Subject: Gantry printer for full-size concrete walls

Hello,

We run the building research laboratory of a technical university and need our own gantry printer for concrete walls, to try mixes and wall shapes at full size. Please plan for one machine a year: ours first, then partner laboratories.

It must print anywhere on an area of 4.5 by 4 m, up to 2.1 m high, at 200 mm/s, with each layer within 5 mm of the one below. Our walls have two smooth faces and a filled core, turn square corners, and are fed by one pump. The hall gives us 7.5 by 7 m of floor and 4.7 m of clear height. The slab is up to 5 mm out of level along each side.

Besides its own printing head, the machine carries 10 kg at the nozzle and takes 200 N sideways there. Mortar arrives at up to 10 bar through a DN25 cam coupling, and no passage may be narrower than 15 mm. Our control cabinet holds the motor drives and a safety relay. It supplies 230 V three-phase, 48 V and 24 V, 2.1 kW in all, through a size 16B heavy-duty connector.

Students work around it among cement dust and wash water. No single failure in the lifting gear may let anything fall, and there must be a stop button on each side. After every print, two people must be able to take the head off and open it for washing within half an hour, with hand tools. We set the machine up with a pallet truck and a small hoist, so it should weigh no more than 800 kg.

We can spend 60,000 euros, without pump and cabinet. A metal fabrication shop will build it. They cannot work glass-fibre, there is no money for moulds or dies, and they deburr anything longer than 300 mm by hand.

Regards,
Laboratory manager

---

**What the hall and the nozzle demand**

1. **Load cases.** The 200 N acts 0.89 m below the bridge's middle line, so it twists the bridge with 200 × 0.89 = 178 Nm. For the hoist I allow 290 kg: bridge, cart, head, filled hose and the 10 kg. Each column adds about 85 kg.

2. **The whole bridge climbs.** A vertical ram under a fixed bridge is the alternative. With the tip at 2.1 m it needs about 0.5 m of head, 2.1 m of stroke and 0.4 m of guided length above it. That is 5.1 m in a 4.7 m hall. So two columns, 4.17 m tall, guide a bridge that rises 2,395 mm. The tip goes from 23 to 2,418 mm above the floor.

**A light bridge, held by ropes**

3. **Ladder, not box beam.** A 200 × 100 × 5 steel tube weighs about 135 kg over this span. The ladder with its fascias and stays weighs about 90 kg less. The tube would add 90 × 9.81 × 0.032 = 28 Nm to a hoist that already needs 91 of its 115 Nm. The stiles are therefore 90 × 40 × 4 channel in 6061-T6 aluminium, 450 mm apart over their faces, with welded tube rungs every 333 mm. This is stock that the shop can saw and weld.

4. **Stays against sag.** The two stiles alone would sag 490 × 5,770³ / (48 × 69,000 × 1.55 million) = 18 mm under the 490 N of cart, head, payload and hose at midspan. Rope legs with rigging screws run from the end frames to the stiles, to an apex above midspan and to struts at its sides. Lower stays balance them, so the end frames stand square.

5. **Fascias against twist.** An open ladder twists easily. A 1.5 mm fascia, 255 mm deep, is bonded along each stile and spliced at midspan. The end frames pass the 178 Nm to guide blocks 840 mm apart, as a couple of 212 N.

**Running on an imperfect slab**

6. **Rails.** Each welded steel rail has twelve M8 jack screws, which lift it by up to 7 mm before grouting. Its 18 mm anchor holes leave 3 mm each way for setting the gauge.

7. **One side guides.** The right wheels have 0.2 mm of play on a 12 mm strip. The left ones float by 2 mm each way. Aluminium outgrows the slab by about 0.07 mm per kelvin over the 6,220 mm gauge, and grooves that fitted on both sides would jam.

8. **Tipping.** With the bridge up, the mass lies about 3 m above wheels that stand 0.47 m ahead of it. It would tip at 9.81 × 0.47 / 3 = 1.5 m/s². I allow ramps of 0.5 m/s², and cam followers under the rail head are there for anything worse. At the peak drive force, four of them take (3,200 × 3 − 460 × 9.81 × 0.47) / 0.87 = 8,600 N; their retainers have yet to be checked for that.

**Drives**

9. **Along the rails.** A 400 W servo on each column drives a 20:1 gearbox and a 20 mm radius pinion: 1.27 × 20 × 0.94 / 0.020 = 1,190 N a side. About 460 kg at 0.5 m/s², plus 200 N, needs 430 N in all, before friction. A sprung plate presses the pinion into the rack with 930 N. The peak drive force of 1,600 N pushes it out with only 580 N. Each side homes on its own switch, which squares the gantry.

10. **Along the bridge.** The same servo, with a right-angle gearbox, gives 1,130 N. About 50 kg of cart, head, payload and hose, plus the 200 N, needs under 250 N before friction. At 250 mm/s both axes turn their motors at 2,390 rpm, below the rated 3,000.

11. **Lift.** Two hoist motors would need a second servo and gearbox. The price decides for one 750 W servo with a 100:1 worm gearbox and a cross rod to two rope spools. It gives 2.39 × 100 × 0.48 = 115 Nm; the load needs 290 × 9.81 × 0.032 = 91 Nm. The penalty is wind-up: the 25 × 2 mm rod twists by 0.16 rad, which lowers the far end by 5 mm. Eye bolts level this out, but it changes by about 1.5 mm as the cart crosses.

12. **Against a fall.** Four spring-applied rail brakes hold 4 × 1,500 = 6,000 N, against 2,845 N of weight. A load washer at each rope's anchorage trips them below 400 N or above 2,500 N.

**One pump, two faces and a core**

13. **Dividing the mortar.** Two 39 mm hoses would take 78 of the 85 mm inside an energy chain and leave no room beside them for the 9 mm servo cables. One DN25 hose feeds a rotary union, below which the flow divides between two plug valves. They stand open or shut, and the pump doses: faces first, core on a second pass.

14. **Keeping 15 mm clear.** The core tube has a 15.2 mm bore. It lies along the back of a stem with a 33 mm bore, which leaves 15.4 mm in front for the faces' mortar. A concentric tube would leave only 7.9 mm all round.

15. **Turning corners.** The head turns half a turn each way on one crossed-roller bearing. The side load gives 200 × 0.70 = 140 Nm. With the head's weight and the mortar's thrust, that puts about 5.1 kN on its rollers, against 20.9 kN static. The swivel gives 10 Nm, and 40 Nm at peak; 200 N across the nozzle's front face asks 200 × 0.040 = 8 Nm, and the seals' friction comes on top. Two blades, lowered by 15 mm, smooth the faces.

16. **Washing.** Four nuts and one cable plug release the head below the union. The valve plugs run in acetal liners, to which cement does not bond, and are pushed out through vents.

**Making one a year**

- Ladders, frames and rails: sawn stock, drilled in jigs and welded. No piece needs a die.
- Plates, gussets, fascias and brackets: laser-cut and bent. Those over 300 mm get a 0.3 mm hand-filed edge; small ones are tumbled.
- Wheels, spools and union: turned. Where a bearing and a seal share a part, their seats are finished in one set-up.
- Metal parts made for the mortar's way: stainless 304, with hardened 420 for the spindle and plugs.
- Nozzle: printed solid in ASA. Its passages change from round to rectangular inside, and a new shape costs no tooling.
- Bought: servos, gearboxes, profile rails, racks, bearings, rail brakes, energy chains, hoses and couplings.

**Cables and hose**

- Four energy chains follow the three main axes. The right lift chain and the cart's chain carry the mortar hose beside the cables.
- The servos are fed from the cabinet. Head actuators and junction boards share 48 V and a CAN bus.
- A separate 24 V circuit links stop buttons, load washers and rail brakes. A pressure switch stops the pump at 10 bar.

**Assembly and service**

1. Weld the rails, fit the racks, then level, anchor and grout.
2. Build each column on its foot, stand it on its rail and fit the retainers. On a 12 mm strip it can topple sideways, so each column needs a push-pull prop, which isn't in the model yet. Two M6 bolts hold it in the free holes 1.09 m up the front stile, and a concrete screw holds its foot 1.1 m inside the rail. A shove of 300 N at the column's top asks 300 × 4.09 / 1.01 = 1,210 N sideways of it. It goes on before the hoist lets go and stays until the bridge joins both columns.
3. Build the beam with track, cross rod and fascias; bolt on the end frames; tension the stays.
4. Bring the bridge between the columns with its end frames at least 1.2 m above the floor, clear of the props, screw it to its guide blocks and hang it on its ropes. Lower it no further until the props are off.
5. Fit cart, union and head, then chains, hose and cables. Put up the fence before any drive moves, then home, square and test the stops and the gate switch.

Each spool shaft lifts out with its bracket once its clamp is opened and its bearing and bracket are unscrewed.

**Check against the brief**

- One a year: met; nothing needs a mould or die, only simple drilling and welding jigs. The junction boards are glass-fibre, so a circuit-board maker has to supply them.
- Area 4.5 × 4 m: met, 5.0 × 4.84 m. Height 2.1 m: met, 2.4 m.
- Hall: met by the machine alone, about 6.8 × 6.1 m of floor and 4.17 m high; with its fence, to be worked out.
- Slab 5 mm out: met, 7 mm of adjustment.
- 200 mm/s: met, 250 mm/s.
- Layers within 5 mm: to be tested. The bridge remains light in twist, and the rod's wind-up adds to it. The nozzle's shift from both must be worked out first.
- Smooth faces, filled core and corners: to be tested with real mortar.
- 10 kg: met in the hoist's load. 200 N: met in the rack drives and union bearing; the swivel with its seals' friction is to be tested, and needs a larger actuator if that friction passes 2 Nm. The deflection, in bridge and columns, is still to be calculated, then tested.
- 10 bar: met in the union's seals and the hoses, which are rated for 40; the printed nozzle with a blocked outlet is to be tested. Passage 15 mm: met, 15.2 mm at the narrowest.
- DN25 and size 16B connections: met.
- 2.1 kW: met in steady running and on the ramps. Rack servos 1,200 W, hoist 85 / 0.48 = 180 W, head 110 W and brakes about 110 W make 1.6 kW before drive losses. Of the 1,200 W, the loads above ask only (430 + 250) × 0.25 / 0.89 = 190 W, ramps included.
- No fall: holding force met at 2.1 times the weight, and at 1.8 times if a rope breaks with the cart at its end: 2 × 1,500 N against (240 / 2 + 50) × 9.81 = 1,670 N; closing time to be tested.
- Stop on each side: met on the columns, 1.37 m above the floor; missed from outside the fence.
- Washing in half an hour: to be tested.
- Dust and wash water: not shown. Bearings are sealed and the bought boxes IP65, but servos, actuators and rail brakes need a protection class before they are ordered.
- 800 kg: about 630 kg estimated. The 460 kg allowed above, with payload and mortar, and 270 kg of rails and trough would make 730 kg. Neither figure includes the fence. To be weighed. The heaviest lift is the bridge without cart and head, about 290 − 50 = 240 kg; whether the laboratory's hoist takes it is still to be asked.
- 60,000 euros: not costed; prices have to be gathered before release. The single hoist motor, stock sections, shared servo size and printed nozzle serve it.

Two hazards stay open. The swivel has no hard stop and relies on its controller; it needs a trailing stop between union housing and motor table. Racks, spools and gears run open, so people stay out while it moves. With students about, a rule is not enough, so safe work around the machine is missed. Before release it needs a fence all round, with a gate switch that stops every drive through the safety relay, and stop buttons within reach from outside. The 7.5 by 7 m leave about 0.35 m beside each rail and 0.45 m at each end. Along the edge of that floor the fence is 2 × (7.5 + 7) = 29 m long, and the 170 kg that are left at best allow it 5.9 kg a metre. Its height, mesh and gate in that room, its mass, its price and the places of the buttons have to be worked out. The model has no fence, gate switch or outside stop buttons.

design.py (build123d, millimetres) builds the pieces and their assembly, and ends with product, the parts list, where each made piece names the folder of its shop programs. Its other words: bodies: what moves as one, the first standing still; joins: how the copies of a body hold; joints: a tree, each at 0 in the pose drawn; couples: gears, screws, belts and cables; cables: drawn only; order: each copy with the way it comes from, and how far; show: about six seconds of the product at work; stands: false if it is held, hung or bolted down; mounted: what a wall, door or bench holds; yearly: how many are made in a year; spec: the ratings, loads, sizes and flows of such a product; drives: what moves each axis; tools: tool points with their payload. Part 1 of 5:

FILE: design.py
import math
from collections import defaultdict
from functools import cache, partial

from build123d import *


X, Y, Z = Vector(1, 0, 0), Vector(0, 1, 0), Vector(0, 0, 1)
BOTH = (1, -1)
UP, DOWN = (Align.CENTER, Align.CENTER, Align.MIN), (Align.CENTER, Align.CENTER, Align.MAX)
CLEAR = {3: 3.4, 4: 4.5, 5: 5.5, 6: 6.6, 8: 9, 10: 11, 12: 14}
COARSE = {3: 0.5, 4: 0.7, 5: 0.8, 6: 1, 8: 1.25, 10: 1.5, 12: 1.75}
SEAT_GRIP = 0.01  # bearing seats are M7 and k5
SLIP = 0.04  # comes off a spigot or a plug
TUBE_CORNER = 0.5  # inside square tube
EDGE_BREAK = 0.3  # filed on the cut edges of pieces that are too long to tumble
RING_LEAD, RING_LEAD_ANGLE = 2, 15  # lead-in for a radial O-ring, ISO 3601-2
RING_LEAD_STEP = round(2 * RING_LEAD * math.tan(math.radians(RING_LEAD_ANGLE)), 2)  # on the diameter
PORT, PORT_PITCH, PORT_CORE, PORT_DEPTH = 26.44, 1.814, 24.5, 14  # G3/4

PITCH, LADDER_W = 333, 450
STILE_W, FLY_W, FLANGE, STILE_T = 90, 60, 40, 4
RUNG_D, RUNG_T, RUNG_HOLE = 33.7, 2, 34
HALF = LADDER_W / 2

# Floor rails. On rails, columns and end frames, x counts outward from the column's middle
COLUMN_X, RAIL_Y, RAIL_L = 3110, -2000, 6000  # length
BASE_W, BASE_T, WEB_T, WEB_H, HEAD_W, HEAD_T, STRIP_W, STRIP_H = 150, 5, 8, 35, 90, 6, 12, 30  # the strip is bright-drawn, h11
HEAD_TOP = BASE_T + WEB_H + HEAD_T
ANCHORS, ANCHOR_HOLE, ANCHOR_WASHER = [(60 * (-1) ** k, 600 * k - 2700) for k in range(10)], 18, 28  # a rail shifts 3 each way, to gauge
JACKS = [(60 * s, 1120 * k - 2800) for s in BOTH for k in range(6)]  # they level the rail, by up to 7, and the gap is grouted; drawn at the lowest
RAIL_END_H, RAIL_END_T, BUMP_Z, RAIL_BUFFER_D, BUFFER_D, BUFFER_H = 155, 10, 115, 70, 50, 30
FLAG, FLAG_X, FLAG_Y = (16, 80, 20), -24, 2400  # seen over the last 60 of travel
RACK_L, RACK_H, RACK_PITCH_LINE, RACK_BACK, RACK_HOLE, RACK_GRIP = 5200, 20, 18, 12, 8, 11  # module 2
RACK_BORE, RACK_SINK, RACK_WASHER = 7, 11, 9  # each M5 screw has 2 of room, for the holes' pitch error and to set the rack parallel to its guide
RACK_SCREWS = [500 * k for k in range(-5, 6)]  # a rack is butted lengths with holes at 125; drawn in one, with the holes that are used
PINION_R, PINION_FROM, PINION_HUB, PINION_HUB_D, PINION_TO = 20, 12, 10, 32, 40  # 20 teeth, 44 over the tips
DRIVE_X = RACK_BACK + RACK_PITCH_LINE + PINION_R

# Feet
FOOT_Z, FOOT_T, FOOT_L, FOOT_W, FOOT_BULGE, BULGE_Y, DRIVE_WINDOW = 80, 8, 1100, 120, 90, (-45, 105), 60
FOOT_TOP = FOOT_Z + FOOT_T
GUSSET_T, GUSSET_GAP, GUSSET_TOP, GUSSET_TIP = 6, 34, 300, 165
WHEEL_Y, TREAD_D, WHEEL_D, WHEEL_W, WHEEL_LAND = 470, 80, 92, 28, 24
GROOVE_W = {1: 12.2, -1: 16}  # the right wheels guide; the left ones float by 2 each way
WHEEL_Z = HEAD_TOP + STRIP_H + TREAD_D / 2
WHEEL_BEARING, SPACER_D, SPACER_BORE = (12, 28, 8), 16, 12.2  # 6001
FOOT_STAY = (535, 150)
RETAINER_Y, RETAINER_W, RETAINER_IN, RETAINER_LEG, RETAINER_LOW, RETAINER_HEAD = 400, 40, 35, 48, 16, 14
RETAINER_SCREWS = [(42, 11 * s) for s in BOTH]
ROLLER_D, ROLLER_W, ROLLER_COLLAR = 22, 12, 13  # cam follower KRE22; its eccentric collar sets the play by 0.5 each way
ROLLER_Z = BASE_T + WEB_H - ROLLER_D / 2 - 0.1
SKIRT_T, SKIRT_H, SKIRT_BOLT_Z, SKIRT_BOX_Y = 8, 70, 123, 110
STOP_Y, STOP_POST, STOP_HEAD, STOP_TOP, STOP_BOLTS = -100, (20, 40), (82, 80, 10), 380, (105, 141)  # to keep this nozzle off the floor
SWING_T, SWING_PIVOT, SWING_SLOT, SWING_PLAY, SWING_SCREW = 5, (RACK_BACK + RACK_PITCH_LINE, -62), (68, 52), 4, (11, 16)  # the pivot lies on the pitch line
MESH_SPRING, SPRING_WIRE, SPRING_COILS, SPRING_FREE = (22, 47), 3.5, 8, 60  # 390 N, or 930 N at the teeth, which the peak drive force parts with 580 N
SPRING_X, SPRING_Y, SPRING_Z, SPRING_LUG = 25, 85, 112, (12, 25, 39)
STIFFENER_T, STIFFENER_Z = 10, 272
BRACKET_T, BRACKET_R, SHELF = 6, 8, 78

# Columns
COLUMN_TOP, CAP_H, CAP_TOP, CAP_WALL, RUNGS = 4152, 20, 18, 3, 12
FLY_L, FLY_Z = 2680, {1: 7 * PITCH, -1: 6 * PITCH}
FLY_X = (STILE_W + FLY_W) / 2
FLY_RUNGS = [PITCH * (k - 3.5) for k in range(8)]
FLY_RIVETS, FLY_RIVET_X = [PITCH * k for k in (-3, -1, 1, 3)], 92
PANEL_T, PANEL_W, PANEL_FROM, PANEL_L = 2, 446, 160, 3900
PANEL_X = -STILE_W / 2 - PANEL_T
MARKER, MARKER_T = 66, 1
COLUMN_EYE_Z, BRACKET_Z, BRACKET_BOLTS = 3850, (495, 1090), 25
TIE, TIE_T, TIE_NOTCH, TIE_Z, ARM_BOLTS = 40, 20, 17, (3900, 4040), 34
EYE_DROP, LOAD_WASHER = 14, (25, 10)  # the ropes' eye bolts level the bridge, by 7 each way
LIFT_FLAG, LIFT_FLAG_Z = (50, 16, 22), (1420, 3825)  # seen over the lowest 10 and the highest 30 of the lift
STOP_BOX, STOP_BOX_Z, STOP_TAB, STOP_GROMMETS = (72, 110, 60), 1308, 24, (-22, 0, 22)  # behind each column
ARM, ARM_T, ARM_Z, ARM_L, ARM_EYE, ARM_PLATE_W, ARM_PLATE_Z = 25, 2.5, 4015, 222, 197, 100, 3860
BRACE, BRACE_Z, BRACE_ANGLE, PAD, PAD_T = 20, 3895, 35, 40, 5
BRACE_L, BRACE_MITRES = (ARM_Z - ARM / 2 - BRACE_Z) / math.sin(math.radians(BRACE_ANGLE)), (BRACE_ANGLE, BRACE_ANGLE - 90)
RISER, RISER_D, RISER_T, RISER_Z, RISER_ARM_DROP, RISER_ARM_W = (-42, 520), 40, 2, (260, 1150), 35, 80
RISER_TAIL_H, WHIP_L, MAIN_HOSE_D, SLEEVE, SLEEVE_GRIP = 90, 125, 39, (46, 120), 35
SHEET_T, THIN_T = 4, 1.5

# Profile rail guides HGR20 and HGH20CA, drilled at 120; every hole has its screw and a flush cap, which is not drawn
# After welding, each pair is set straight and parallel to 0.03 in a jig, on a cast epoxy shim; the track is two lengths, butted between two screws; drawn without either
GUIDE_Y, GUIDE_W, GUIDE_H, GUIDE_GRIP, GUIDE_PITCH = 200, 20, 17.5, 9, 120
BLOCK_W, BLOCK_L, BLOCK_H, BLOCK_THREAD = 44, 77.5, 30, 6
BLOCK_HOLES = [(16 * a, 18 * b) for a in BOTH for b in BOTH]
LIFT_SCREWS = [GUIDE_PITCH * k for k in range(-15, 16)]
TRACK_SCREWS = [GUIDE_PITCH * (k - 23.5) for k in range(48)]
NUT_BAR_W, TRACK_BAR_W, NUT_BAR_T = 20, 15, 8
BRAKE, BRAKE_SOCKET, BRAKE_Z = (66, 120), (12, 17), -200  # one on each lift rail, between its blocks

# End frames
TUBE, TUBE_T, FRAME_W, FRAME_H, FRAME_Z = 50, 3, 950, 1050, 2570
FRAME_X = PANEL_X - BLOCK_H - TUBE / 2
FRAME_IN, CORNER_Y = FRAME_X - TUBE / 2, (FRAME_W - TUBE) / 2
FRAME_TOP, FRAME_LOW = FRAME_Z + FRAME_H / 2, FRAME_Z - FRAME_H / 2
UPRIGHT_T, LIFT_BLOCKS, ACCESS_D, HOME_Y = 4, (430, -410), 9.5, -100
LUG_T, LUG_HOLE, LUG_REACH, LUG_END, LUG_STEP = 6, 10, 31, 14, 25
TOP_LUG_Z, MID_LUG_Z, LOW_LUG_Z = 3045, 2570, 2100
JOINT_FROM, JOINT_TO, JOINT_H, JOINT_T, JOINT_Z, JOINT_BOLTS = 2800, 3028, 46, 10, 2581, (2830, 2935)
TRAY_Y, TRAY_Z, TRAY_W, TRAY_H, TRAY_T, TRAY_L = -365, 2065, 120, 75, 4, 5962
CLEAT, TRAY_BOLT_X, TRAY_BOLT_Y = (100, 120, 20), (2946, 2968), 42  # four bolts hold each end level on its cleat, beyond the chain's reach

# Beam
BEAM_L, BEAM_Z, BEAM_RUNGS = 5940, 2600, [PITCH * k for k in range(-8, 9)]
BEAM_LOW, BEAM_TOP = BEAM_Z - STILE_W / 2, BEAM_Z + STILE_W / 2
FASCIA_L, FASCIA_H, FASCIA_RETURN, NOTCH_X, NOTCH_H = 2975, 255, 30, 2760, (50, 85)
FASCIA_RIVETS, SAG_EYES, RIVET_HOLE = (165, 830, 1830, 2500), (445, 1430), 5.3
SPLICE_L, SPLICE_T = 400, 2
DECK_X, DECK_L, DECK_RIVETS = 1165, 250, (100, 205)
PILLOW_H, PILLOW_BOLTS, PILLOW_FOOT, PILLOW_SCREW = 36.5, 52.5, 15, 16.2  # UCP205
CRADLE_X, CRADLE_W, CRADLE_H, CRADLE_RIVETS = 2715, 60, 25, 14  # carries the bearing beside each spool
TRACK_L, TRACK_T, TRACK_W, TRACK_RAIL_L = 5900, 8, (40, 80), 5760
TRACK_Z, TRACK_RIVET_Y = BEAM_LOW - TRACK_T, 216  # a rivet under each rung's end; the guide blocks pass under their heads
CART_RACK_X, CART_RACK_Y = -25, 170
CART_STOP, CART_STOP_Y, CART_STOP_BOLTS, CART_STOP_DROP = (50, 30, 50), 160, 15, 27
CART_FLAG, CART_FLAG_X = (50, 16, 28), 2610  # seen over the last 35 of travel
APEX, APEX_Z, LEG, LEG_T, STRUT_D, STRUT_TIP, STRUT_EYE = 40, 3085, 30, 2, 25, 520, 505
LEG_SPAN = (APEX / 2, (APEX_Z - BEAM_Z - LEG / 2) * math.sqrt(2))
STRUT_FROM, STRUT_BOLT_Y, MIDDLE_RUNG_T = HALF + THIN_T + 0.5, -100, 4

# Hoist
ROD_Z, ROD_D, ROD_T, ROD_END = BEAM_TOP + SHEET_T + PILLOW_H, 25, 2, 2635
COUPLING, STUB_FROM, STUB_TO, PIN_D = (45, 75), ROD_END + 2, {1: 3037, -1: 2958}, 8
KEY, KEYWAY, KEY_X, KEY_DEPTH = (8, 7, 50), 7.98, 2986, 4  # DIN 6885 A in a P9 keyway
SPOOL_X, SPOOL_HUB_D, SPOOL_HUB_L, SPOOL_D, SPOOL_RIM, DRUM_D, DRUM_L = 2750, 45, 20, 85, 4, 63, 100  # the ropes run on within 1.5 degrees of square
PIN_X = SPOOL_X + SPOOL_HUB_L / 2
ROPE_D, ROPE_R, ROPE_LEAD, ROPE_RELIEF, ROPE_ANCHOR = 4, 32, 5, 10, 34  # rope 7 x 19, 11 kN, for 1.4 kN a side; wound on 16 diameters
ROPE_GROOVE, ROPE_BED = 1.5, 2.2  # depth and radius of the round groove, DIN 15061
WOUND = (11.75, 0.25)  # the turns of the groove at which a rope runs on and ends; three stay wound at the lower stop
HAT_T, HAT_R, HAT_H, HAT_DEPTH, HAT_LEG_Y, HAT_W, HAT_BOLTS = 5, 6, 120, 55, 147.5, 444, (-20, 30)
HAT_BAR, PLUG_WELD = (16, 30, 80), 10
WORM_PILOT, WORM_PCD, WORM_W, WORM_OFFSET, WORM_FLANGE, WORM_CASE, WORM_D = 80, 95, 106, 63, 109, (144, 102), 21  # worm gearbox size 63
END_BEARING, HOUSING_D, HOUSING_H, HOUSING_LIP, HOUSING_BORE = (25, 52, 15), 115, 22, 4, 46  # 6205
PILOT_H = 3

# Servos: flange, flange thickness, length, pilot, bolt circle, bolt, shaft, shaft length
SERVO_400, SERVO_750 = (60, 8, 180, 50, 70, 5, 14, 30), (80, 10, 230, 70, 90, 6, 19, 35)
GEAR_W, GEAR_L, GEAR_PILOT, GEAR_PCD, GEAR_SHAFT = 70, 90, 52, 62, 16  # planetary gearbox size 70; it comes out with its pinion on
ANGLE_H, ANGLE_AXIS, ANGLE_REACH = 74, 43, 86
GEAR_RATIO, WORM_RATIO = 20, 100

# Energy chains
CHAIN_R, CHAIN_H, CHAIN_WALL, LINK, END_LINK = 185, 78, 11, 90, 120
CHAIN_W = {1: 107, -1: 50}  # 5 narrower than tray, trough and guides
END_HOLES, END_EDGE, RUN_HOLES, LONG_RUN, SHORT_RUN, TAIL = (15, 65), 15, (35, 85), 33 * LINK, 5 * LINK, 3 * LINK
RUN_SIDE_HOLES, CART_BEND_X, CART_RUN_X, HOSE_LANE = 25, -2040, -90, -22.5
FLOOR_CHAIN_X, FLOOR_BEND_Y, FLOOR_RUN_Y, FLOOR_LINK_Y = 3400, -2580, -2090, -355
TROUGH_H, TROUGH_Y, SLEEPER, SLEEPERS = 40, (-5030, 880), (280, 50, 10), [700 - 1400 * k for k in range(5)]
SLEEPER_X, BEARER = COLUMN_X + BASE_W / 2, (325, 80, SLEEPER[2])
LIFT_BEND_Z, LIFT_GAP, LIFT_RUN_GAP = {1: 3200, -1: 2900}, 390, 825
CHAIN_FACE = FLY_X + FLY_W / 2
GUIDE_L, GUIDE_LAP, GUIDE_PROUD, GUIDE_LIP, GUIDE_PLAY, GUIDE_RIVETS = 1780, 25, 12, 25, 2.5, FLY_RIVETS[1:]
TOW_Z, TOW_W, TOW_T, TOW_PAD, TOW_OFF = {1: 2770, -1: 2650}, 80, 6, 30, 15

# Cart: x and y count from the head's axis
CART_X, CART_L, CART_W, CART_T, CART_BLOCKS = -775, 480, 460, 12, 180
CART_RANGE = (-2430, 2570)
CART_TOP = TRACK_Z - BLOCK_H
CART_Z = CART_TOP - CART_T
CART_WINDOW, CART_WINDOW_AT = (130, 210), (130, -25)
CART_DRIVE, CART_HOME = (-25, CART_RACK_Y - RACK_PITCH_LINE - PINION_R), (50, 160)
CART_LINK_X, CART_TOW_W, CART_TOW_SCREWS, CART_BOX = -400, 160, [(-218, -140), (-218, -100)], (-320, 2430)

# Rotary union, from the top down
UNION_D, UNION_PCD, UNION_HEAD_H, UNION_HOUSING_H, UNION_SPIGOT, UNION_THREAD = 90, 76, 58, 44, 60, 12
BORE, INLET_Z, INLET_D, INLET_T, INLET_R, INLET_SEAT, INLET_END = 25, 2482, 30, 2.5, 75, 33, -125
GAUGE, GAUGE_PITCH, GAUGE_CORE, GAUGE_DEPTH, GAUGE_FACE, GAUGE_SEAT, GAUGE_L = 20.96, 1.814, 19, 14, 42, 30, 75  # G1/2 for the pressure switch
SEAL, LANTERN, LANTERN_GROOVE, GREASE_WAY, GREASE_THREAD = (32, 45, 7), (33, 5), (42, 2), 3, 8
BACKING_T, BACKING_BORE, DRAIN_ROOM, DRAIN_Z, SPOUT, WEB_Z, WEB_BORE = 5, 32.5, 52, 30.5, (10, 35), (22, 25), 34
UNION_BEARING, BEARING_Z, BEARING_STEP, BEARING_LAND = (50, 80, 13), -3, 58, 72  # crossed rollers, 20.9 kN static; 200 N at the nozzle asks 5.1 kN of it
BEARING_TOP = BEARING_Z + UNION_BEARING[2]
UNION_NECK, UNION_FOOT, UNION_FOOT_H, RING_SCREWS, RING_THREAD = 96, 110, 18, (95, 6, 0), 10
SPINDLE_PITCH, SPINDLE_NECK, SPINDLE_RELIEF, SPINDLE_SHOULDER, SPINDLE_TOP, LOCK_NUT = 1.5, 47.7, (9.5, 11.65), 21.5, 62, (70, 11)
COLLAR_D, COLLAR_H = 68, 27
HOUSING_TOP = CART_Z - UNION_HEAD_H
HOUSING_Z, BACKING_Z = HOUSING_TOP - UNION_HOUSING_H, HOUSING_TOP - PILOT_H - BACKING_T - 0.1
LANTERN_Z = SEAL[2] - PILOT_H
MODULE, RING_TEETH, SWIVEL_TEETH, GEAR_FACE, BACKLASH = 2, 72, 48, 12, 0.1
SWIVEL_X, SWIVEL_SHAFT, SWIVEL_KEY, SWIVEL_HUB_D, SWIVEL_HUB_H = -MODULE * (RING_TEETH + SWIVEL_TEETH) / 2, 12, 4, 28, 10
SWIVEL_W, SWIVEL_H, SWIVEL_BOLTS, SWIVEL_PILOT, SWIVEL_KEYWAY = 70, 62, 27, 20, 7.8  # DIN 6885

# Head: a stack of flanges, each centred by a spigot, clocked by a pin and sealed by an O-ring
FLANGE_D, FLANGE_T, FLANGE_PCD, SPIGOT_D, SPIGOT_SEAT, STUD_L, STUD_THREAD = 70, 8, 56, 30, 4.5, 90, 12
CLOCK, CLOCK_D, CLOCK_IN, RING_DEPTH = (0, -24), 4, 6, 1.5
DIVIDER_H, DIVIDER_FLAT, DIVIDER_PORT = 54, 31, 27
DIVIDER_Z = HOUSING_Z - COLLAR_H - DIVIDER_H
TABLE_T, TABLE_W, TABLE_X = 8, 80, (-165, 80)
DOWN_PIPE, DOWN_PIPE_D, FITTING_AF, FITTING_THREAD, PASSAGE = 86, 32, 30, 11, 16
VALVE_DEPTH, UPPER_L, UPPER_H, LOWER_X, LOWER_W, LOWER_H, LOWER_PLUG = 60, 100, 80, (-35, 80), 70, 100, 39
UPPER_Z = DIVIDER_Z - TABLE_T - DOWN_PIPE - UPPER_H / 2
LOWER_Z = UPPER_Z - UPPER_H / 2 - LOWER_H / 2
BODY_SCREWS, BODY_GRIP, BODY_THREAD, BODY_SINK, FUNNEL_H = (28, 8), 30, 12, 11, 8
PLUG_D, PLUG_BORE, PLUG_RINGS, RING_GROOVE, TANG = 30, 54, (-20, 15), (26.8, 2.65), (5, 5)
LINER_D, LINER_NOSE, LINER_STEP, LINER_FLANGE, LINER_GROOVES = 40, 38, 10, (70, 3), (36.8, 34.8)  # stepped, so that the inner ring passes the ports untouched
VALVE_FLANGE, VALVE_BOLTS, VALVE_THREAD, VALVE_MOTOR, VENT_D = (56, 6), 22, 8.5, (48, 85), 8
COVER_T, COVER_EDGE, COVER_SCREWS = 2, 1, (42, 14)
STEM_D, STEM_T, CORE_D, CORE_T, CORE_COLLAR, STEM_COLLAR_D = 35, 1, 17.2, 1, (24, 6), 62
STEM_Y, RIM_Y = -7.5, -15.5  # the core tube lies along the stem's back, and leaves the rims' mortar a clear 15 before it
LOWER_Y = (RIM_Y - VALVE_DEPTH / 2, RIM_Y - VALVE_DEPTH / 2 + LOWER_W)
CHAMBER_H, CORE_HOLE, FACE_SEAL, NECK_SEAL, STEM_SCREWS, STEM_THREAD, STEM_PILOT = 59, 17.5, 40, (38.2, 2.6), (25, 21), 10, 4
STEM_PLATE_X, STEM_PLATE_W, STEM_PLATE_H, HUB_SCREWS = (-110, 85), 80, 196, (100, 180)
COLLAR_PCD, COLLAR_TURNS, INSERT_HOLE = 50, (45, 135, 225, 330), (5, 10)  # one screw is out of step, so the nozzle goes on one way only
STEM_TOP = LOWER_Z - LOWER_H / 2
HOSE_D, HOSE_BORE, BARB_L, TAIL_HEX = 28, 19, 28, 8
TIP_Z, NOZZLE_W, NOZZLE_D, NOZZLE_H, NOZZLE_SHOULDER, NECK_H, STEM_SOCKET = 1658, 76, 64, 104, 6, 35, 30
OUTLET, OUTLET_LAND, CORE_OUTLET, CORE_WEB, CORE_WEB_H, CORE_FLOOR = (68, 24), 25, 22, 28, 55, 42
PLENUM, PLENUM_Z, CORE_FUNNEL = (60, 38), 80, (22, 51, 56)
TROWEL_PLAY, TROWEL_H, TROWEL_WEB, TROWEL_L, TROWEL_TAB, TROWEL_TAB_Z, TROWEL_STROKE = 0.5, 44, 18, 60, (44, 24), 48.5, 15
LIFTER_Y, LIFTER_EARS, YOKE_SCREWS = 12, (23, 40), (7, 15)  # from the nozzle's face

# Junction box and its board
BOX, BOX_WALL, BOX_FLOOR, BOX_EARS, LID_T, LID_SCREWS = (120, 60, 38), 4, 3, 67, 2, (54, 24)
LID_BOSS, LID_STOP, FOAM_T = 10, (6, 1.4), 2
GLANDS, GLAND_Z, BOARD, BOARD_Z, BOARD_SCREWS = (-38, -19, 0, 19, 38), 26, (96, 44, 1.6), 10, (43, 17)
BOARD_PLUGS = [(9, -15), (-22, 9), (0, 9), (22, 9), (26, -15)]  # behind the glands: switch, trunk in, out, out, switch
PILOT_29, SENSOR_D, SENSOR_L, SENSOR_GAP = 2.3, 12, 70, 2
FLOOR_BOX, FLOOR_BOX_Y, FLOOR_BOX_FEET, SOCKET_SCREWS, SOCKET_Z = (150, 150, 110), 960, (90, 25), (55, 16), 55
FLOOR_LEADS = [(9, -32, 0), (9, -10, 0), (9, 10, 0), (9, 32, 0), (6, 0, 15), (5, -21, 15), (8, 21, 15)]  # diameter, across and down, at the floor box's grommets
RAIL_EARTH, FOOT_EARTH, LUG_EARTH, CART_EARTH, EARTH_T, EARTH_REACH = 40, (45, 130), 2882, (-218, -40), 1.5, 22
BUCKLE_L, STAY_D, EYE = 240, 6, {8: (14, 4, 20, 6), 10: (17, 5, 25, 8)}  # eye bolts: ring radius, wire radius, collar, collar height

HOME_X, HOME_Z = PANEL_X - LIFT_FLAG[2] - SENSOR_GAP, FRAME_TOP - TUBE / 2
TRAVEL = RAIL_L / 2 - BUFFER_H - FOOT_L / 2
X_RANGE = (RAIL_Y - TRAVEL, RAIL_Y + TRAVEL)
Z_RANGE = (STOP_TOP + BUFFER_H - FRAME_LOW, ARM_PLATE_Z - PAD_T - FRAME_TOP)
Y_RANGE = (CART_RANGE[0] - CART_X, CART_RANGE[1] - CART_X)
CART_STOPS = [x + s * (CART_L / 2 + BUFFER_H + CART_STOP[0] / 2) for x, s in zip(CART_RANGE, (-1, 1))]
FLOOR_LINK_TOP = SLEEPER[2] + TRAY_T + 2 * CHAIN_R + CHAIN_H


# ---------------------------------------------------------------- Features that many pieces share

def on(origin, z=Z, x=None):
    """The place whose own z, and x if given, point these ways."""
    z = Vector(z)
    return Plane(origin, x_dir=x or (Y if abs(z.X) > 0.99 else X - z * z.X), z_dir=z).location


def four(a, b):
    return [(a * i, b * j) for i in BOTH for j in BOTH]


def circle_of(pcd, count=4, start=45):
    turns = [math.radians(start + 360 * k / count) for k in range(count)]
    return [(pcd / 2 * math.cos(t), pcd / 2 * math.sin(t)) for t in turns]


def rod(d, spots, way, length, mode=Mode.ADD):
    """A round boss from each spot."""
    with Locations(*[on(spot, way) for spot in spots]):
        Cylinder(d / 2, length, align=UP, mode=mode)


def drill(d, spots, way, depth):
    rod(d, spots, way, depth, Mode.SUBTRACT)


def countersink(d, spots, way):
    """Breaks the mouths of holes that stay open."""
    with Locations(*[on(spot, way) for spot in spots]):
        Cone(d / 2 + EDGE_BREAK, d / 2, EDGE_BREAK, align=UP, mode=Mode.SUBTRACT)


def tap(d, spots, way, depth, core=None):
    """A blind thread, with the tap drill's hole and point below it."""
    deep, core = (depth + 4, core) if core else (depth + 3 * COARSE[d], round(d - COARSE[d], 1))
    drill(d, spots, way, depth)
    drill(core, spots, way, deep)
    with Locations(*[on(Vector(spot) + way * deep, way) for spot in spots]):
        Cone(core / 2, 0, 0.3 * core, align=UP, mode=Mode.SUBTRACT)


def block(x, y, z, mode=Mode.ADD):
    """A box between two values on each axis."""
    with Locations(((x[0] + x[1]) / 2, (y[0] + y[1]) / 2, (z[0] + z[1]) / 2)):
        Box(abs(x[1] - x[0]), abs(y[1] - y[0]), abs(z[1] - z[0]), mode=mode)


def about(size, middle=0):
    return (middle - size / 2, middle + size / 2)


def punch(d, spots):
    """Round holes in the sketch."""
    with Locations(*spots):
        Circle(d / 2, mode=Mode.SUBTRACT)


def channel(w, h, t):
    with BuildSketch(mode=Mode.PRIVATE) as s:
        Rectangle(w, h, align=(Align.CENTER, Align.MIN))
        with Locations((0, t)):
            Rectangle(w - 2 * t, h, align=(Align.CENTER, Align.MIN), mode=Mode.SUBTRACT)
    return s.sketch


def square_tube(w, t):
    with BuildSketch(mode=Mode.PRIVATE) as s:
        RectangleRounded(w, w, t + TUBE_CORNER)
        RectangleRounded(w - 2 * t, w - 2 * t, TUBE_CORNER, mode=Mode.SUBTRACT)
    return s.sketch


def ring(d, bore):
    with BuildSketch(mode=Mode.PRIVATE) as s:
        Circle(d / 2)
        Circle(bore / 2, mode=Mode.SUBTRACT)
    return s.sketch


def sawn(section, start, end, mitres=(0, 0)):
    """A length of stock along z; a mitre leans its cut by that angle towards x."""
    spare = 100 * any(mitres)
    extrude(Pos(0, 0, start - spare) * section, amount=end - start + 2 * spare, dir=Z)
    for z, mitre, keep in zip((start, end), mitres, (Keep.TOP, Keep.BOTTOM)):
        if spare:
            split(bisect_by=Plane((0, 0, z), z_dir=Z - X * math.tan(math.radians(mitre))), keep=keep)


def outline(points, radius=0):
    """A polygon, with all its corners rounded if a radius is given."""
    with BuildSketch(mode=Mode.PRIVATE) as s:
        with BuildLine():
            Polyline(*points, close=True)
        make_face()
        if radius:
            fillet(s.vertices(), radius)
    return s.sketch


def fold(path, t, r):
    """The section of a sheet bent at right angles along a middle line, with r inside each bend."""
    path = [Vector(p) for p in path]
    left = [Z.cross((b - a).normalized()) * t / 2 for a, b in zip(path, path[1:])]
    shift = [left[0], *(a + b for a, b in zip(left, left[1:])), left[-1]]
    face = outline([p + d for p, d in zip(path, shift)] + [p - d for p, d in zip(path, shift)][::-1]).face()
    for p, d, a, b in zip(path[1:], shift[1:], left, left[1:]):
        inside = math.copysign(1, a.cross(b).Z)
        for side, radius in ((inside, r), (-inside, r + t)):
            face = face.fillet_2d(radius, [face.vertices().sort_by_distance(p + d * side)[0]])
    return face


def break_edges(faces, t, size):
    """Chamfers the outline and the windows of a sheet `t` thick, on both its sides; a size of 0 leaves it as cut."""
    cut = [face for face in faces if any(abs(edge.length - t) < 1e-4 for edge in face.edges())]
    rim = {edge for face in cut for edge in face.edges()}
    if size:
        chamfer([edge for face in faces if face not in cut for edge in face.edges() if edge in rim and not edge.is_closed], size)


def break_ends(faces, axis):
    """Chamfers both sawn ends of a length of stock."""
    chamfer([edge for k in (0, -1) for edge in faces.sort_by(axis)[k].edges()], EDGE_BREAK)


def turned(points, mode=Mode.ADD):
    """A body of revolution about z, from (diameter, z) points."""
    revolve(Plane.XZ * outline([(d / 2, z) for d, z in points]), Axis.Z, mode=mode)


def spur(teeth):
    """Involute teeth of 20 degrees, one of them on +x."""
    r = MODULE * teeth / 2
    base, radii = r * math.cos(math.radians(20)), (r - 1.25 * MODULE, r, r + MODULE)
    roll = lambda at: math.tan(math.acos(base / at)) - math.acos(base / at)
    half = [(math.pi * MODULE / 2 - BACKLASH) / (2 * r) + roll(r) - roll(at) for at in radii]
    spot = lambda at, turn: (at * math.cos(turn), at * math.sin(turn))
    edges = []
    for k in range(teeth):
        turn, step = 2 * math.pi * k / teeth, 2 * math.pi / teeth
        rise, fall = ([spot(at, turn + s * h) for at, h in zip(radii, half)] for s in (-1, 1))
        edges += [Edge.make_three_point_arc(*rise), Edge.make_line(rise[2], fall[2]), Edge.make_three_point_arc(*fall[::-1]),
                  Edge.make_line(fall[0], spot(radii[0], turn + step - half[0]))]
    return Face(Wire(edges))


# ---------------------------------------------------------------- Floor rails

@cache
def make_rail_base():
    with BuildPart() as p:
        Box(BASE_W, RAIL_L, BASE_T, align=UP)
        drill(ANCHOR_HOLE, ANCHORS, Z, BASE_T)
        drill(8, JACKS, Z, BASE_T)
        break_ends(p.faces(), Axis.Y)
    return p.part


@cache
def make_rail_web():
    with BuildPart() as p:
        Box(WEB_T, RAIL_L, WEB_H, align=UP)
    return p.part


@cache
def make_rail_head():
    with BuildPart() as p:
        Box(HEAD_W, RAIL_L, HEAD_T, align=UP)
        drill(5, [(RACK_BACK + RACK_HOLE, y) for y in RACK_SCREWS], Z, HEAD_T)
    return p.part


@cache
def make_guide_strip():
    with BuildPart() as p:
        Box(STRIP_W, RAIL_L, STRIP_H, align=UP)
    return p.part


@cache
def make_rail_end():
    with BuildPart() as p:
        with BuildSketch() as s:
            Rectangle(HEAD_W, RAIL_END_H, align=(Align.CENTER, Align.MIN))
            fillet(s.vertices().group_by(Axis.Y)[-1], 15)
            punch(10, [(0, BUMP_Z)])
        extrude(amount=RAIL_END_T)
    return p.part


@cache
def make_rail_flag():
    with BuildPart() as p:
        Box(*FLAG, align=UP)
    return p.part


@cache
def make_trough():
    with BuildPart() as p:
        sawn(channel(TRAY_W, TROUGH_H, TRAY_T), *TROUGH_Y)
        drill(6, [(-RUN_SIDE_HOLES, 0, FLOOR_RUN_Y + LONG_RUN - z) for z in RUN_HOLES], Y, TRAY_T)
        break_ends(p.faces(), Axis.Z)
    return p.part


@cache
def make_sleeper():
    with BuildPart() as p:
        block((0, SLEEPER[0]), about(SLEEPER[1]), (0, SLEEPER[2]))
    return p.part


@cache
def make_box_bearer():
    with BuildPart() as p:
        block((0, BEARER[0]), about(BEARER[1]), (0, BEARER[2]))
        drill(6, [(FLOOR_CHAIN_X - SLEEPER_X + x, y) for x, y in four(*FLOOR_BOX_FEET)] + [(RAIL_EARTH, 0)], Z, BEARER[2])
        break_ends(p.faces(), Axis.X)
    return p.part


# ---------------------------------------------------------------- Feet

@cache
def make_foot_plate(edge=EDGE_BREAK):
    with BuildPart() as p:
        with BuildSketch():
            Rectangle(FOOT_W, FOOT_L)
            slant = FOOT_BULGE - FOOT_W / 2
            add(outline([(FOOT_W / 2, BULGE_Y[0] - slant), *((FOOT_BULGE, y) for y in BULGE_Y), (FOOT_W / 2, BULGE_Y[1] + slant)]))
            with Locations(*[(0, s * FOOT_L / 2) for s in BOTH]):
                RectangleRounded(GUSSET_GAP, FOOT_L - 2 * WHEEL_Y + WHEEL_D + 10, 5, mode=Mode.SUBTRACT)
            with Locations((DRIVE_X, 0)):
                RectangleRounded(DRIVE_WINDOW, DRIVE_WINDOW, 5, mode=Mode.SUBTRACT)
            punch(8, [SWING_PIVOT, SWING_SLOT])
            punch(CLEAR[6], [(a * x, b * RETAINER_Y + y) for x, y in RETAINER_SCREWS for a, b in four(1, 1)])
            punch(SENSOR_D, [(FLAG_X, 0)])
            punch(6, [FOOT_EARTH])
        extrude(amount=FOOT_T)
        break_edges(p.faces(), FOOT_T, edge)
    return p.part


@cache
def make_drive_plate():
    """Swings on the foot, so that its spring keeps the pinion in the rack whatever the rail's error."""
    mid, root, half = SWING_T / 2, SPRING_X + 20, SPRING_LUG[1] / 2 + 4
    (left, right), low, high = about(GEAR_W + 4, DRIVE_X), SWING_PIVOT[1] - 12, SWING_SLOT[1] + 13
    across = math.degrees(math.atan2(SWING_PIVOT[0] - SWING_SLOT[0], SWING_SLOT[1] - SWING_PIVOT[1]))
    with BuildPart() as p:
        with BuildSketch():
            add(outline([(left, low), (root, low), (right, -GEAR_W / 2), (right, high), (root + 12, high), (root + 12, SPRING_Y + half), (root, SPRING_Y + half), (root, high - 5), (left, high - 5)]))
            punch(GEAR_PILOT + 0.3, [(DRIVE_X, 0)])
            punch(CLEAR[5], [(DRIVE_X + x, y) for x, y in circle_of(GEAR_PCD)])
            punch(SWING_SCREW[0], [SWING_PIVOT])
            with Locations(SWING_SLOT):
                SlotCenterToCenter(2 * SWING_PLAY, SWING_SCREW[0] + 0.4, across, mode=Mode.SUBTRACT)
        extrude(amount=SWING_T)
        tab = fold([(root, mid), (SPRING_X - mid, mid), (SPRING_X - mid, SPRING_LUG[2])], SWING_T, SWING_T)
        extrude(Plane.XZ.offset(-SPRING_Y) * tab, amount=half, both=True)
        drill(CLEAR[12], [(SPRING_X, SPRING_Y, SPRING_Z - FOOT_TOP)], -X, SWING_T)
    return p.part


@cache
def make_spring_lug():
    with BuildPart() as p:
        Box(*SPRING_LUG, align=(Align.MIN, Align.CENTER, Align.MIN))
        drill(12, [(0, 0, SPRING_Z - FOOT_TOP)], X, SPRING_LUG[0])
    return p.part


@cache
def make_mesh_spring():
    d, fitted = MESH_SPRING
    with BuildPart() as p:
        sawn(ring(d, d - 2 * SPRING_WIRE), 0, fitted)
    return p.part


@cache
def make_gusset(edge=EDGE_BREAK):
    with BuildPart() as p:
        with BuildSketch():
            add(outline([(HALF, FOOT_TOP), (FOOT_L / 2, FOOT_TOP), (FOOT_L / 2, GUSSET_TIP), (HALF + 20, GUSSET_TOP), (HALF, GUSSET_TOP)]))
            punch(WHEEL_BEARING[0], [(WHEEL_Y, WHEEL_Z)])
            punch(LUG_HOLE, [FOOT_STAY])
        extrude(amount=GUSSET_T)
        break_edges(p.faces(), GUSSET_T, edge)
    return p.part


@cache
def make_skirt(edge=EDGE_BREAK):
    with BuildPart() as p:
        with BuildSketch():
            Rectangle(LADDER_W - 2 * FLANGE, SKIRT_H)
            punch(8, [(STOP_Y, z - SKIRT_BOLT_Z) for z in STOP_BOLTS])
            punch(4, [(SKIRT_BOX_Y + s * BOX_EARS, 0) for s in BOTH])
        extrude(amount=SKIRT_T)
        break_edges(p.faces(), SKIRT_T, edge)
    return p.part


def wheel(side):
    seat, wide = WHEEL_BEARING[1] - SEAT_GRIP, WHEEL_BEARING[2]
    end, groove = WHEEL_W / 2, GROOVE_W[side] / 2
    half = [(WHEEL_LAND, end - wide), (seat, end - wide), (seat, end - 0.5), (seat + 1, end), (WHEEL_D - 2, end), (WHEEL_D, end - 1), (WHEEL_D, groove), (TREAD_D, groove)]
    with BuildPart() as p:
        turned(half + [(d, -z) for d, z in half[::-1]])
    return p.part


@cache
def make_wheel():
    return wheel(1)


@cache
def make_floating_wheel():
    return wheel(-1)


def spacer(length):
    with BuildPart() as p:
        sawn(ring(SPACER_D, SPACER_BORE), 0, length)
    return p.part


@cache
def make_bearing_spacer():
    return spacer(WHEEL_W - 2 * WHEEL_BEARING[2])


@cache
def make_wheel_spacer():
    return spacer((GUSSET_GAP - WHEEL_W) / 2)


@cache
def make_retainer():
    with BuildPart() as p:
        block((RETAINER_LEG, FOOT_W / 2), about(RETAINER_W), (RETAINER_LOW, FOOT_Z))
        block((RETAINER_IN, FOOT_W / 2), about(RETAINER_W), (FOOT_Z - RETAINER_HEAD, FOOT_Z))
        drill(6, [(x, y, FOOT_Z) for x, y in RETAINER_SCREWS], -Z, RETAINER_HEAD)
        drill(ROLLER_COLLAR, [(RETAINER_LEG, 0, ROLLER_Z)], X, FOOT_W / 2 - RETAINER_LEG)
    return p.part


@cache
def make_stop_post():
    with BuildPart() as p:
        block((-STOP_POST[0], 0), about(STOP_POST[1]), (FOOT_TOP, STOP_TOP - STOP_HEAD[2]))
        drill(CLEAR[8], [(0, 0, z) for z in STOP_BOLTS], -X, STOP_POST[0])
    return p.part


@cache
def make_stop_head():
    with BuildPart() as p:
        Box(*STOP_HEAD, align=(Align.MAX, Align.CENTER, Align.MAX))
        drill(8, [(FRAME_X - PANEL_X, 0)], -Z, STOP_HEAD[2])
    return p.part


@cache
def make_stile_stiffener():
    """Backs the stile's web where the gussets press on it."""
    with BuildPart() as p:
        block(about(STILE_W - 2 * STILE_T), (STILE_T, FLANGE - 1), (0, STIFFENER_T))
    return p.part


# ---------------------------------------------------------------- Columns

@cache
def make_column_stile():
    middle = PANEL_FROM + PANEL_L / 2
    with BuildPart() as p:
        sawn(channel(STILE_W, FLANGE, STILE_T), FOOT_TOP, COLUMN_TOP)
        drill(RUNG_HOLE, [(0, 0, PITCH * (k + 1)) for k in range(RUNGS)], Y, STILE_T)
        drill(CLEAR[8], [(0, 0, COLUMN_EYE_Z)], Y, STILE_T)
        drill(CLEAR[6], [(s * BRACKET_BOLTS, 0, z) for s in BOTH for z in (*BRACKET_Z, STOP_BOX_Z)], Y, STILE_T)
        drill(CLEAR[5], [(-STILE_W / 2, HALF - GUIDE_Y, middle + z) for z in LIFT_SCREWS], X, STILE_W)
        for s in BOTH:
            countersink(CLEAR[5], [(-s * STILE_W / 2, HALF - GUIDE_Y, middle + z) for z in LIFT_SCREWS], X * s)
        break_ends(p.faces(), Axis.Z)
    return p.part


@cache
def make_rung():
    with BuildPart() as p:
        sawn(ring(RUNG_D, RUNG_D - 2 * RUNG_T), -HALF, HALF)
    return p.part


@cache
def make_fly_stile():
    with BuildPart() as p:
        sawn(channel(FLY_W, FLANGE, STILE_T), *about(FLY_L))
        drill(RIVET_HOLE, [(FLY_RIVET_X - FLY_X, 0, z) for z in FLY_RIVETS], Y, STILE_T)
        break_ends(p.faces(), Axis.Z)
    return p.part


@cache
def make_fly_rung():
    with BuildPart() as p:
        sawn(ring(RUNG_D, RUNG_D - 2 * RUNG_T), *about(LADDER_W - 2 * STILE_T))
    return p.part


@cache
def make_top_tie(edge=EDGE_BREAK):
    """Takes the hoist arm's pull into both stiles' webs; notched for their flanges and nut bars."""
    half = [(0, HALF - FLANGE - 2), (TIE_NOTCH, HALF - FLANGE - 2), (TIE_NOTCH, HALF - STILE_T), (TIE, HALF - STILE_T)]
    with BuildPart() as p:
        with BuildSketch():
            add(outline([(x, -y) for x, y in half] + half[::-1]))
        extrude(amount=TIE_T)
        drill(CLEAR[8], [(0, s * ARM_BOLTS, TIE_T / 2) for s in BOTH], X, TIE)
        break_edges(p.faces(), TIE_T, edge)
    return p.part


@cache
def make_column_panel(edge=EDGE_BREAK):
    middle = PANEL_FROM + PANEL_L / 2
    with BuildPart() as p:
        with BuildSketch():
            RectangleRounded(PANEL_L, PANEL_W, 3)
            punch(CLEAR[5], [(z, s * GUIDE_Y) for z in LIFT_SCREWS for s in BOTH])
            punch(CLEAR[8], [(z - middle, s * ARM_BOLTS) for z in TIE_Z for s in BOTH])
            punch(CLEAR[6], [(z - middle + s * CART_STOP_BOLTS, HOME_Y) for z in LIFT_FLAG_Z for s in BOTH])
        extrude(amount=PANEL_T)
        break_edges(p.faces(), PANEL_T, edge)
    return p.part


def nut_bar(width, screws):
    with BuildPart() as p:
        Box(width, 2 * screws[-1] + 2 * width, NUT_BAR_T, align=UP)
        drill(5, [(0, y) for y in screws], Z, NUT_BAR_T)
    return p.part


@cache
def make_lift_nut_bar():
    return nut_bar(NUT_BAR_W, LIFT_SCREWS)


def flag(size):
    with BuildPart() as p:
        Box(*size, align=DOWN)
        tap(6, [(s * CART_STOP_BOLTS, 0) for s in BOTH], -Z, 14)
    return p.part


@cache
def make_lift_flag():
    return flag(LIFT_FLAG)


@cache
def make_height_marker():
    """Covers a rung's open end; the twelve of a column are its height scale."""
    with BuildPart() as p:
        with BuildSketch():
            RectangleRounded(MARKER, MARKER, 3)
        extrude(amount=MARKER_T)
    return p.part


@cache
def make_stile_cap():
    with BuildPart() as p:
        block(about(STILE_W + 2 * CAP_WALL), (-CAP_WALL, FLANGE + CAP_WALL), (0, CAP_TOP))
        fillet(p.edges().filter_by(Axis.Z), CAP_WALL)
        chamfer(p.edges().group_by(Axis.Z)[-1], 1)
        block(about(STILE_W - 2 * STILE_T - 0.4), (STILE_T + 0.2, FLANGE), (-CAP_H, 0))
    return p.part


@cache
def make_arm_plate():
    low, mid = ARM_PLATE_Z + BRACKET_T / 2, BRACKET_T / 2
    with BuildPart() as p:
        extrude(Plane.YZ * fold([(PANEL_FROM + PANEL_L, mid), (low, mid), (low, SHELF)], BRACKET_T, BRACKET_R), amount=ARM_PLATE_W / 2, both=True)
        drill(CLEAR[8], [(s * ARM_BOLTS, z) for s in BOTH for z in TIE_Z], Z, BRACKET_T)
    return p.part


@cache
def make_hoist_arm():
    with BuildPart() as p:
        sawn(square_tube(ARM, ARM_T), 0, ARM_L)
        drill(CLEAR[10], [(-ARM / 2, 0, ARM_EYE)], X, ARM)
    return p.part


@cache
def make_arm_plug():
    """Closes the arm, and keeps the eye bolt from crushing it."""
    with BuildPart() as p:
        block(about(ARM - 2 * ARM_T), about(ARM - 2 * ARM_T - 2), (2 * ARM_EYE - ARM_L, ARM_L))
        drill(CLEAR[10], [(-ARM / 2, 0, ARM_EYE)], X, ARM)
    return p.part


@cache
def make_arm_brace():
    with BuildPart() as p:
        sawn(square_tube(BRACE, ARM_T), 0, BRACE_L, BRACE_MITRES)
    return p.part


@cache
def make_riser():
    with BuildPart() as p:
        sawn(ring(RISER_D, RISER_D - 2 * RISER_T), *RISER_Z)
    return p.part


@cache
def make_riser_arm(edge=EDGE_BREAK):
    x, y, mid, end = RISER[0], RISER[1] - HALF, SHEET_T / 2, RISER_D / 2 + 10
    with BuildPart() as p:
        extrude(Plane.YZ * fold([(mid, RISER_ARM_DROP + 20), (mid, mid), (30, mid)], SHEET_T, 5), amount=RISER_ARM_W / 2, both=True)
        with BuildSketch():
            add(outline([(-RISER_ARM_W / 2, 30), (RISER_ARM_W / 2, 30), (x + end, y - end), (x + end, y), (x - end, y), (x - end, y - end)]))
            with Locations((x, y)):
                Circle(end)
            punch(RISER_D + 0.4, [(x, y)])
        extrude(amount=SHEET_T)
        drill(CLEAR[6], [(s * BRACKET_BOLTS, 0, RISER_ARM_DROP) for s in BOTH], Y, SHEET_T)
        break_edges(p.faces(), SHEET_T, edge)
    return p.part


@cache
def make_floor_tow_arm(edge=EDGE_BREAK):
    """Takes the floor chain along; y counts from the column's front."""
    x, mid, high = FLOOR_CHAIN_X - COLUMN_X, SHEET_T / 2, BRACKET_Z[0] - FLOOR_LINK_TOP
    with BuildPart() as p:
        extrude(Plane.YZ.offset(-RISER_ARM_W / 2) * fold([(-mid, high + 25), (-mid, mid), (FLOOR_LINK_Y + HALF, mid)], SHEET_T, 5), amount=x + RISER_ARM_W / 2 + TRAY_W / 2, dir=X)
        extrude(outline([(-RISER_ARM_W, -30), (x - 2 * TRAY_W, -30), (x - TRAY_W / 2, FLOOR_LINK_Y + HALF), (-RISER_ARM_W, FLOOR_LINK_Y + HALF)]), amount=SHEET_T, dir=Z, mode=Mode.SUBTRACT)
        drill(CLEAR[6], [(s * BRACKET_BOLTS, 0, high) for s in BOTH], -Y, SHEET_T)
        drill(CLEAR[6], [(x + s * (CHAIN_W[1] / 2 - END_EDGE), FLOOR_LINK_Y + HALF + y) for s in BOTH for y in END_HOLES], Z, SHEET_T)
        break_edges(p.faces(), SHEET_T, edge)
    return p.part


@cache
def make_chain_fence(edge=EDGE_BREAK):
    with BuildPart() as p:
        with BuildSketch():
            with Locations(((FLY_L - GUIDE_L) / 2, CHAIN_FACE + (GUIDE_PROUD - GUIDE_LAP) / 2)):
                RectangleRounded(GUIDE_L, GUIDE_LAP + GUIDE_PROUD, 3)
            punch(RIVET_HOLE, [(z, FLY_RIVET_X) for z in GUIDE_RIVETS])
        extrude(amount=THIN_T)
        break_edges(p.faces(), THIN_T, edge)
    return p.part


def chain_guide(side, edge):
    """Holds a lift chain's standing run against the fly section."""
    lip, mid = CHAIN_FACE + CHAIN_W[side] + 2 * GUIDE_PLAY + THIN_T / 2, THIN_T / 2
    run_end = LIFT_BEND_Z[side] - LIFT_RUN_GAP - SHORT_RUN - FLY_Z[side]
    with BuildPart() as p:
        extrude(Plane.YZ.offset(side * FLY_L / 2) * fold([(CHAIN_FACE - GUIDE_LAP, mid), (lip, mid), (lip, -GUIDE_LIP)], THIN_T, THIN_T), amount=GUIDE_L, dir=X * -side)
        drill(RIVET_HOLE, [(side * z, FLY_RIVET_X) for z in GUIDE_RIVETS], Z, THIN_T)
        drill(CLEAR[6], [(side * (run_end + z), CHAIN_FACE + GUIDE_PLAY + CHAIN_W[side] / 2) for z in RUN_HOLES], Z, THIN_T)
        break_edges(p.faces(), THIN_T, edge)
    return p.part


@cache
def make_wide_chain_guide(edge=EDGE_BREAK):
    return chain_guide(1, edge)


@cache
def make_narrow_chain_guide(edge=EDGE_BREAK):
    return chain_guide(-1, edge)


# ---------------------------------------------------------------- End frames

@cache
def make_frame_post():
    with BuildPart() as p:
        sawn(square_tube(TUBE, TUBE_T), *about(FRAME_H - TUBE), (-45, 45))
    return p.part


@cache
def make_frame_sill():
    with BuildPart() as p:
        sawn(square_tube(TUBE, TUBE_T), -CORNER_Y, CORNER_Y, (-45, 45))
    return p.part


@cache
def make_frame_head():
    with BuildPart() as p:
        add(make_frame_sill())
        drill(SENSOR_D, [(0, -TUBE / 2, HOME_Y)], Y, TUBE)
    return p.part

@cache
def make_frame_upright():
    screws = [(y, z + dz) for z in (*LIFT_BLOCKS, BRAKE_Z) for y, dz in BLOCK_HOLES]
    with BuildPart() as p:
        sawn(square_tube(TUBE, UPRIGHT_T), *about(FRAME_H - 2 * TUBE))
        drill(CLEAR[5], [(TUBE / 2, y, z) for y, z in screws], -X, UPRIGHT_T)
        drill(ACCESS_D, [(-TUBE / 2, y, z) for y, z in screws], X, UPRIGHT_T + TUBE_CORNER)
        countersink(ACCESS_D, [(-TUBE / 2, y, z) for y, z in screws], X)
        drill(CLEAR[8], [(-TUBE / 2, 0, ROD_Z - FRAME_Z + z) for z in HAT_BOLTS], X, UPRIGHT_T)
        drill(PLUG_WELD, [(-TUBE / 2, 0, ROD_Z - FRAME_Z + sum(HAT_BOLTS) / 2)], X, UPRIGHT_T)
        break_ends(p.faces(), Axis.Z)
    return p.part


@cache
def make_hoist_nut_bar():
    """Plug-welded inside an upright, so that the hoist bracket's screws are worked from the beam's side."""
    with BuildPart() as p:
        block((0, HAT_BAR[0]), about(HAT_BAR[1]), about(HAT_BAR[2], sum(HAT_BOLTS) / 2))
        drill(8, [(0, 0, z) for z in HAT_BOLTS], X, HAT_BAR[0])
    return p.part


def stay_lug(count):
    with BuildPart() as p:
        with BuildSketch() as s:
            Rectangle(LUG_REACH + LUG_END, LUG_STEP * count + 5, align=(Align.MIN, Align.CENTER))
            fillet(s.vertices().group_by(Axis.X)[-1], LUG_END - 2)
            punch(LUG_HOLE, [(LUG_REACH, LUG_STEP * (k - (count - 1) / 2)) for k in range(count)])
        extrude(amount=LUG_T)
    return p.part


@cache
def make_stay_lug():
    return stay_lug(1)


@cache
def make_corner_lug():
    return stay_lug(3)


@cache
def make_beam_lug():
    with BuildPart() as p:
        with BuildSketch():
            with Locations(((JOINT_FROM + JOINT_TO) / 2, 0)):
                RectangleRounded(JOINT_TO - JOINT_FROM, JOINT_H, 8)
            punch(CLEAR[10], [(x, 0) for x in JOINT_BOLTS])
            punch(6, [(LUG_EARTH, 0)])
        extrude(amount=JOINT_T)
    return p.part


@cache
def make_tray_cleat():
    with BuildPart() as p:
        Box(*CLEAT, align=(Align.MAX, Align.CENTER, Align.MAX))
        drill(8, [(x - COLUMN_X - FRAME_IN, s * TRAY_BOLT_Y) for x in TRAY_BOLT_X for s in BOTH], -Z, CLEAT[2])
    return p.part


def tow_block(thickness, hole):
    with BuildPart() as p:
        Box(TOW_PAD, TOW_W, thickness, align=UP)
        drill(hole, [(0, y - TOW_W / 2) for y in END_HOLES], Z, thickness)
    return p.part


@cache
def make_tow_pad():
    return tow_block(TOW_OFF, 6)


@cache
def make_tow_spacer():
    return tow_block(TOW_OFF + HALF - CHAIN_R - CHAIN_H / 2, CLEAR[6])


def tow_bar(side, edge=0):
    """Reaches round the column from the end frame to a lift chain's end; own y points up."""
    end, drop = CHAIN_FACE + GUIDE_PLAY + CHAIN_W[side] - END_EDGE, LIFT_BEND_Z[side] - LIFT_GAP - TOW_W / 2 - TOW_Z[side]
    root, tip, half = FRAME_X - TOW_PAD / 2 - 5, end + TOW_PAD / 2 + 5, TOW_W / 2
    leg = [(tip - CHAIN_W[side], -half), (tip - CHAIN_W[side], drop - half)] * bool(drop)
    with BuildPart() as p:
        with BuildSketch():
            add(outline([(root, -half), *leg, (tip, drop - half), (tip, half), (root, half)], 5))
            punch(CLEAR[6], [(x, z + y - half) for x, z in ((FRAME_X, 0), (end, drop)) for y in END_HOLES])
        extrude(amount=TOW_T)
        break_edges(p.faces(), TOW_T, edge)
    return p.part


@cache
def make_long_tow_bar(edge=EDGE_BREAK):
    return tow_bar(1, edge)


@cache
def make_short_tow_bar():
    return tow_bar(-1)


@cache
def make_hoist_bracket(edge=EDGE_BREAK):
    mid, foot = HAT_T / 2, HAT_DEPTH - HAT_T / 2
    path = [(-HAT_W / 2, foot), (-HAT_LEG_Y, foot), (-HAT_LEG_Y, mid), (HAT_LEG_Y, mid), (HAT_LEG_Y, foot), (HAT_W / 2, foot)]
    with BuildPart() as p:
        extrude(Plane.YZ * fold(path, HAT_T, HAT_R), amount=HAT_H / 2, both=True)
        drill(WORM_PILOT + 0.3, [(0, 0)], Z, HAT_T)
        drill(CLEAR[8], circle_of(WORM_PCD), Z, HAT_T)
        drill(CLEAR[8], [(z, s * GUIDE_Y, HAT_DEPTH) for z in HAT_BOLTS for s in BOTH], -Z, HAT_T)
        break_edges(p.faces(), HAT_T, edge)
    return p.part


@cache
def make_tray():
    with BuildPart() as p:
        sawn(channel(TRAY_W, TRAY_H, TRAY_T), *about(TRAY_L))
        drill(CLEAR[8], [(y, 0, x) for row in TRAY_BOLT_X for x, y in four(row, TRAY_BOLT_Y)], Y, TRAY_T)
        drill(CLEAR[6], [(0, 0, CART_RUN_X + LONG_RUN - x) for x in RUN_HOLES], Y, TRAY_T)
        break_ends(p.faces(), Axis.Z)
    return p.part


# ---------------------------------------------------------------- Beam, A-frame and hoist

@cache
def make_beam_stile():
    """Own x points up."""
    with BuildPart() as p:
        sawn(channel(STILE_W, FLANGE, STILE_T), *about(BEAM_L))
        drill(RUNG_HOLE, [(0, 0, z) for z in BEAM_RUNGS], Y, STILE_T)
        drill(RIVET_HOLE, [(0, 0, s * z) for z in FASCIA_RIVETS for s in BOTH], Y, STILE_T)
        drill(CLEAR[8], [(0, 0, s * z) for z in SAG_EYES for s in BOTH], Y, STILE_T)
        drill(CLEAR[10], [(JOINT_Z - BEAM_Z, 0, s * z) for z in JOINT_BOLTS for s in BOTH], Y, STILE_T)
        drill(CLEAR[5], [(-STILE_W / 2, HALF - GUIDE_Y, z) for z in TRACK_SCREWS], X, STILE_T)
        drill(RIVET_HOLE, [(-STILE_W / 2, HALF - TRACK_RIVET_Y, z) for z in BEAM_RUNGS], X, STILE_T)
        drill(RIVET_HOLE, [(STILE_W / 2, HALF - DECK_RIVETS[1], a + b) for a, b in four(DECK_X, DECK_RIVETS[0]) + four(CRADLE_X, CRADLE_RIVETS)], -X, STILE_T)
        break_ends(p.faces(), Axis.Z)
    return p.part


@cache
def make_middle_rung():
    with BuildPart() as p:
        sawn(ring(RUNG_D, RUNG_D - 2 * MIDDLE_RUNG_T), -HALF, HALF)
        drill(CLEAR[6], [(-RUNG_D / 2, 0, STRUT_BOLT_Y)], X, RUNG_D)
    return p.part


def fascia(hand, edge):
    """Half of one side of the beam, from the middle out. Bonded along the stile, it is the web that stiffens the beam against twist."""
    mid, high = THIN_T / 2, BEAM_Z - BEAM_LOW
    with BuildPart() as p:
        extrude(Plane.YZ * fold([(0, mid), (FASCIA_H - mid, mid), (FASCIA_H - mid, -FASCIA_RETURN)], THIN_T, THIN_T), amount=FASCIA_L, dir=X * hand)
        notch = outline([(hand * NOTCH_X, 0), (hand * NOTCH_X, NOTCH_H[0]), (hand * FASCIA_L, NOTCH_H[1]), (hand * FASCIA_L, 0)])
        extrude(notch, amount=THIN_T, dir=Z, mode=Mode.SUBTRACT)
        drill(STRUT_D + 2, [(0, high)], Z, THIN_T)
        drill(RIVET_HOLE, [(hand * x, high) for x in FASCIA_RIVETS], Z, THIN_T)
        drill(CLEAR[8], [(hand * x, high) for x in SAG_EYES], Z, THIN_T)
        break_edges(p.faces(), THIN_T, edge)
    return p.part
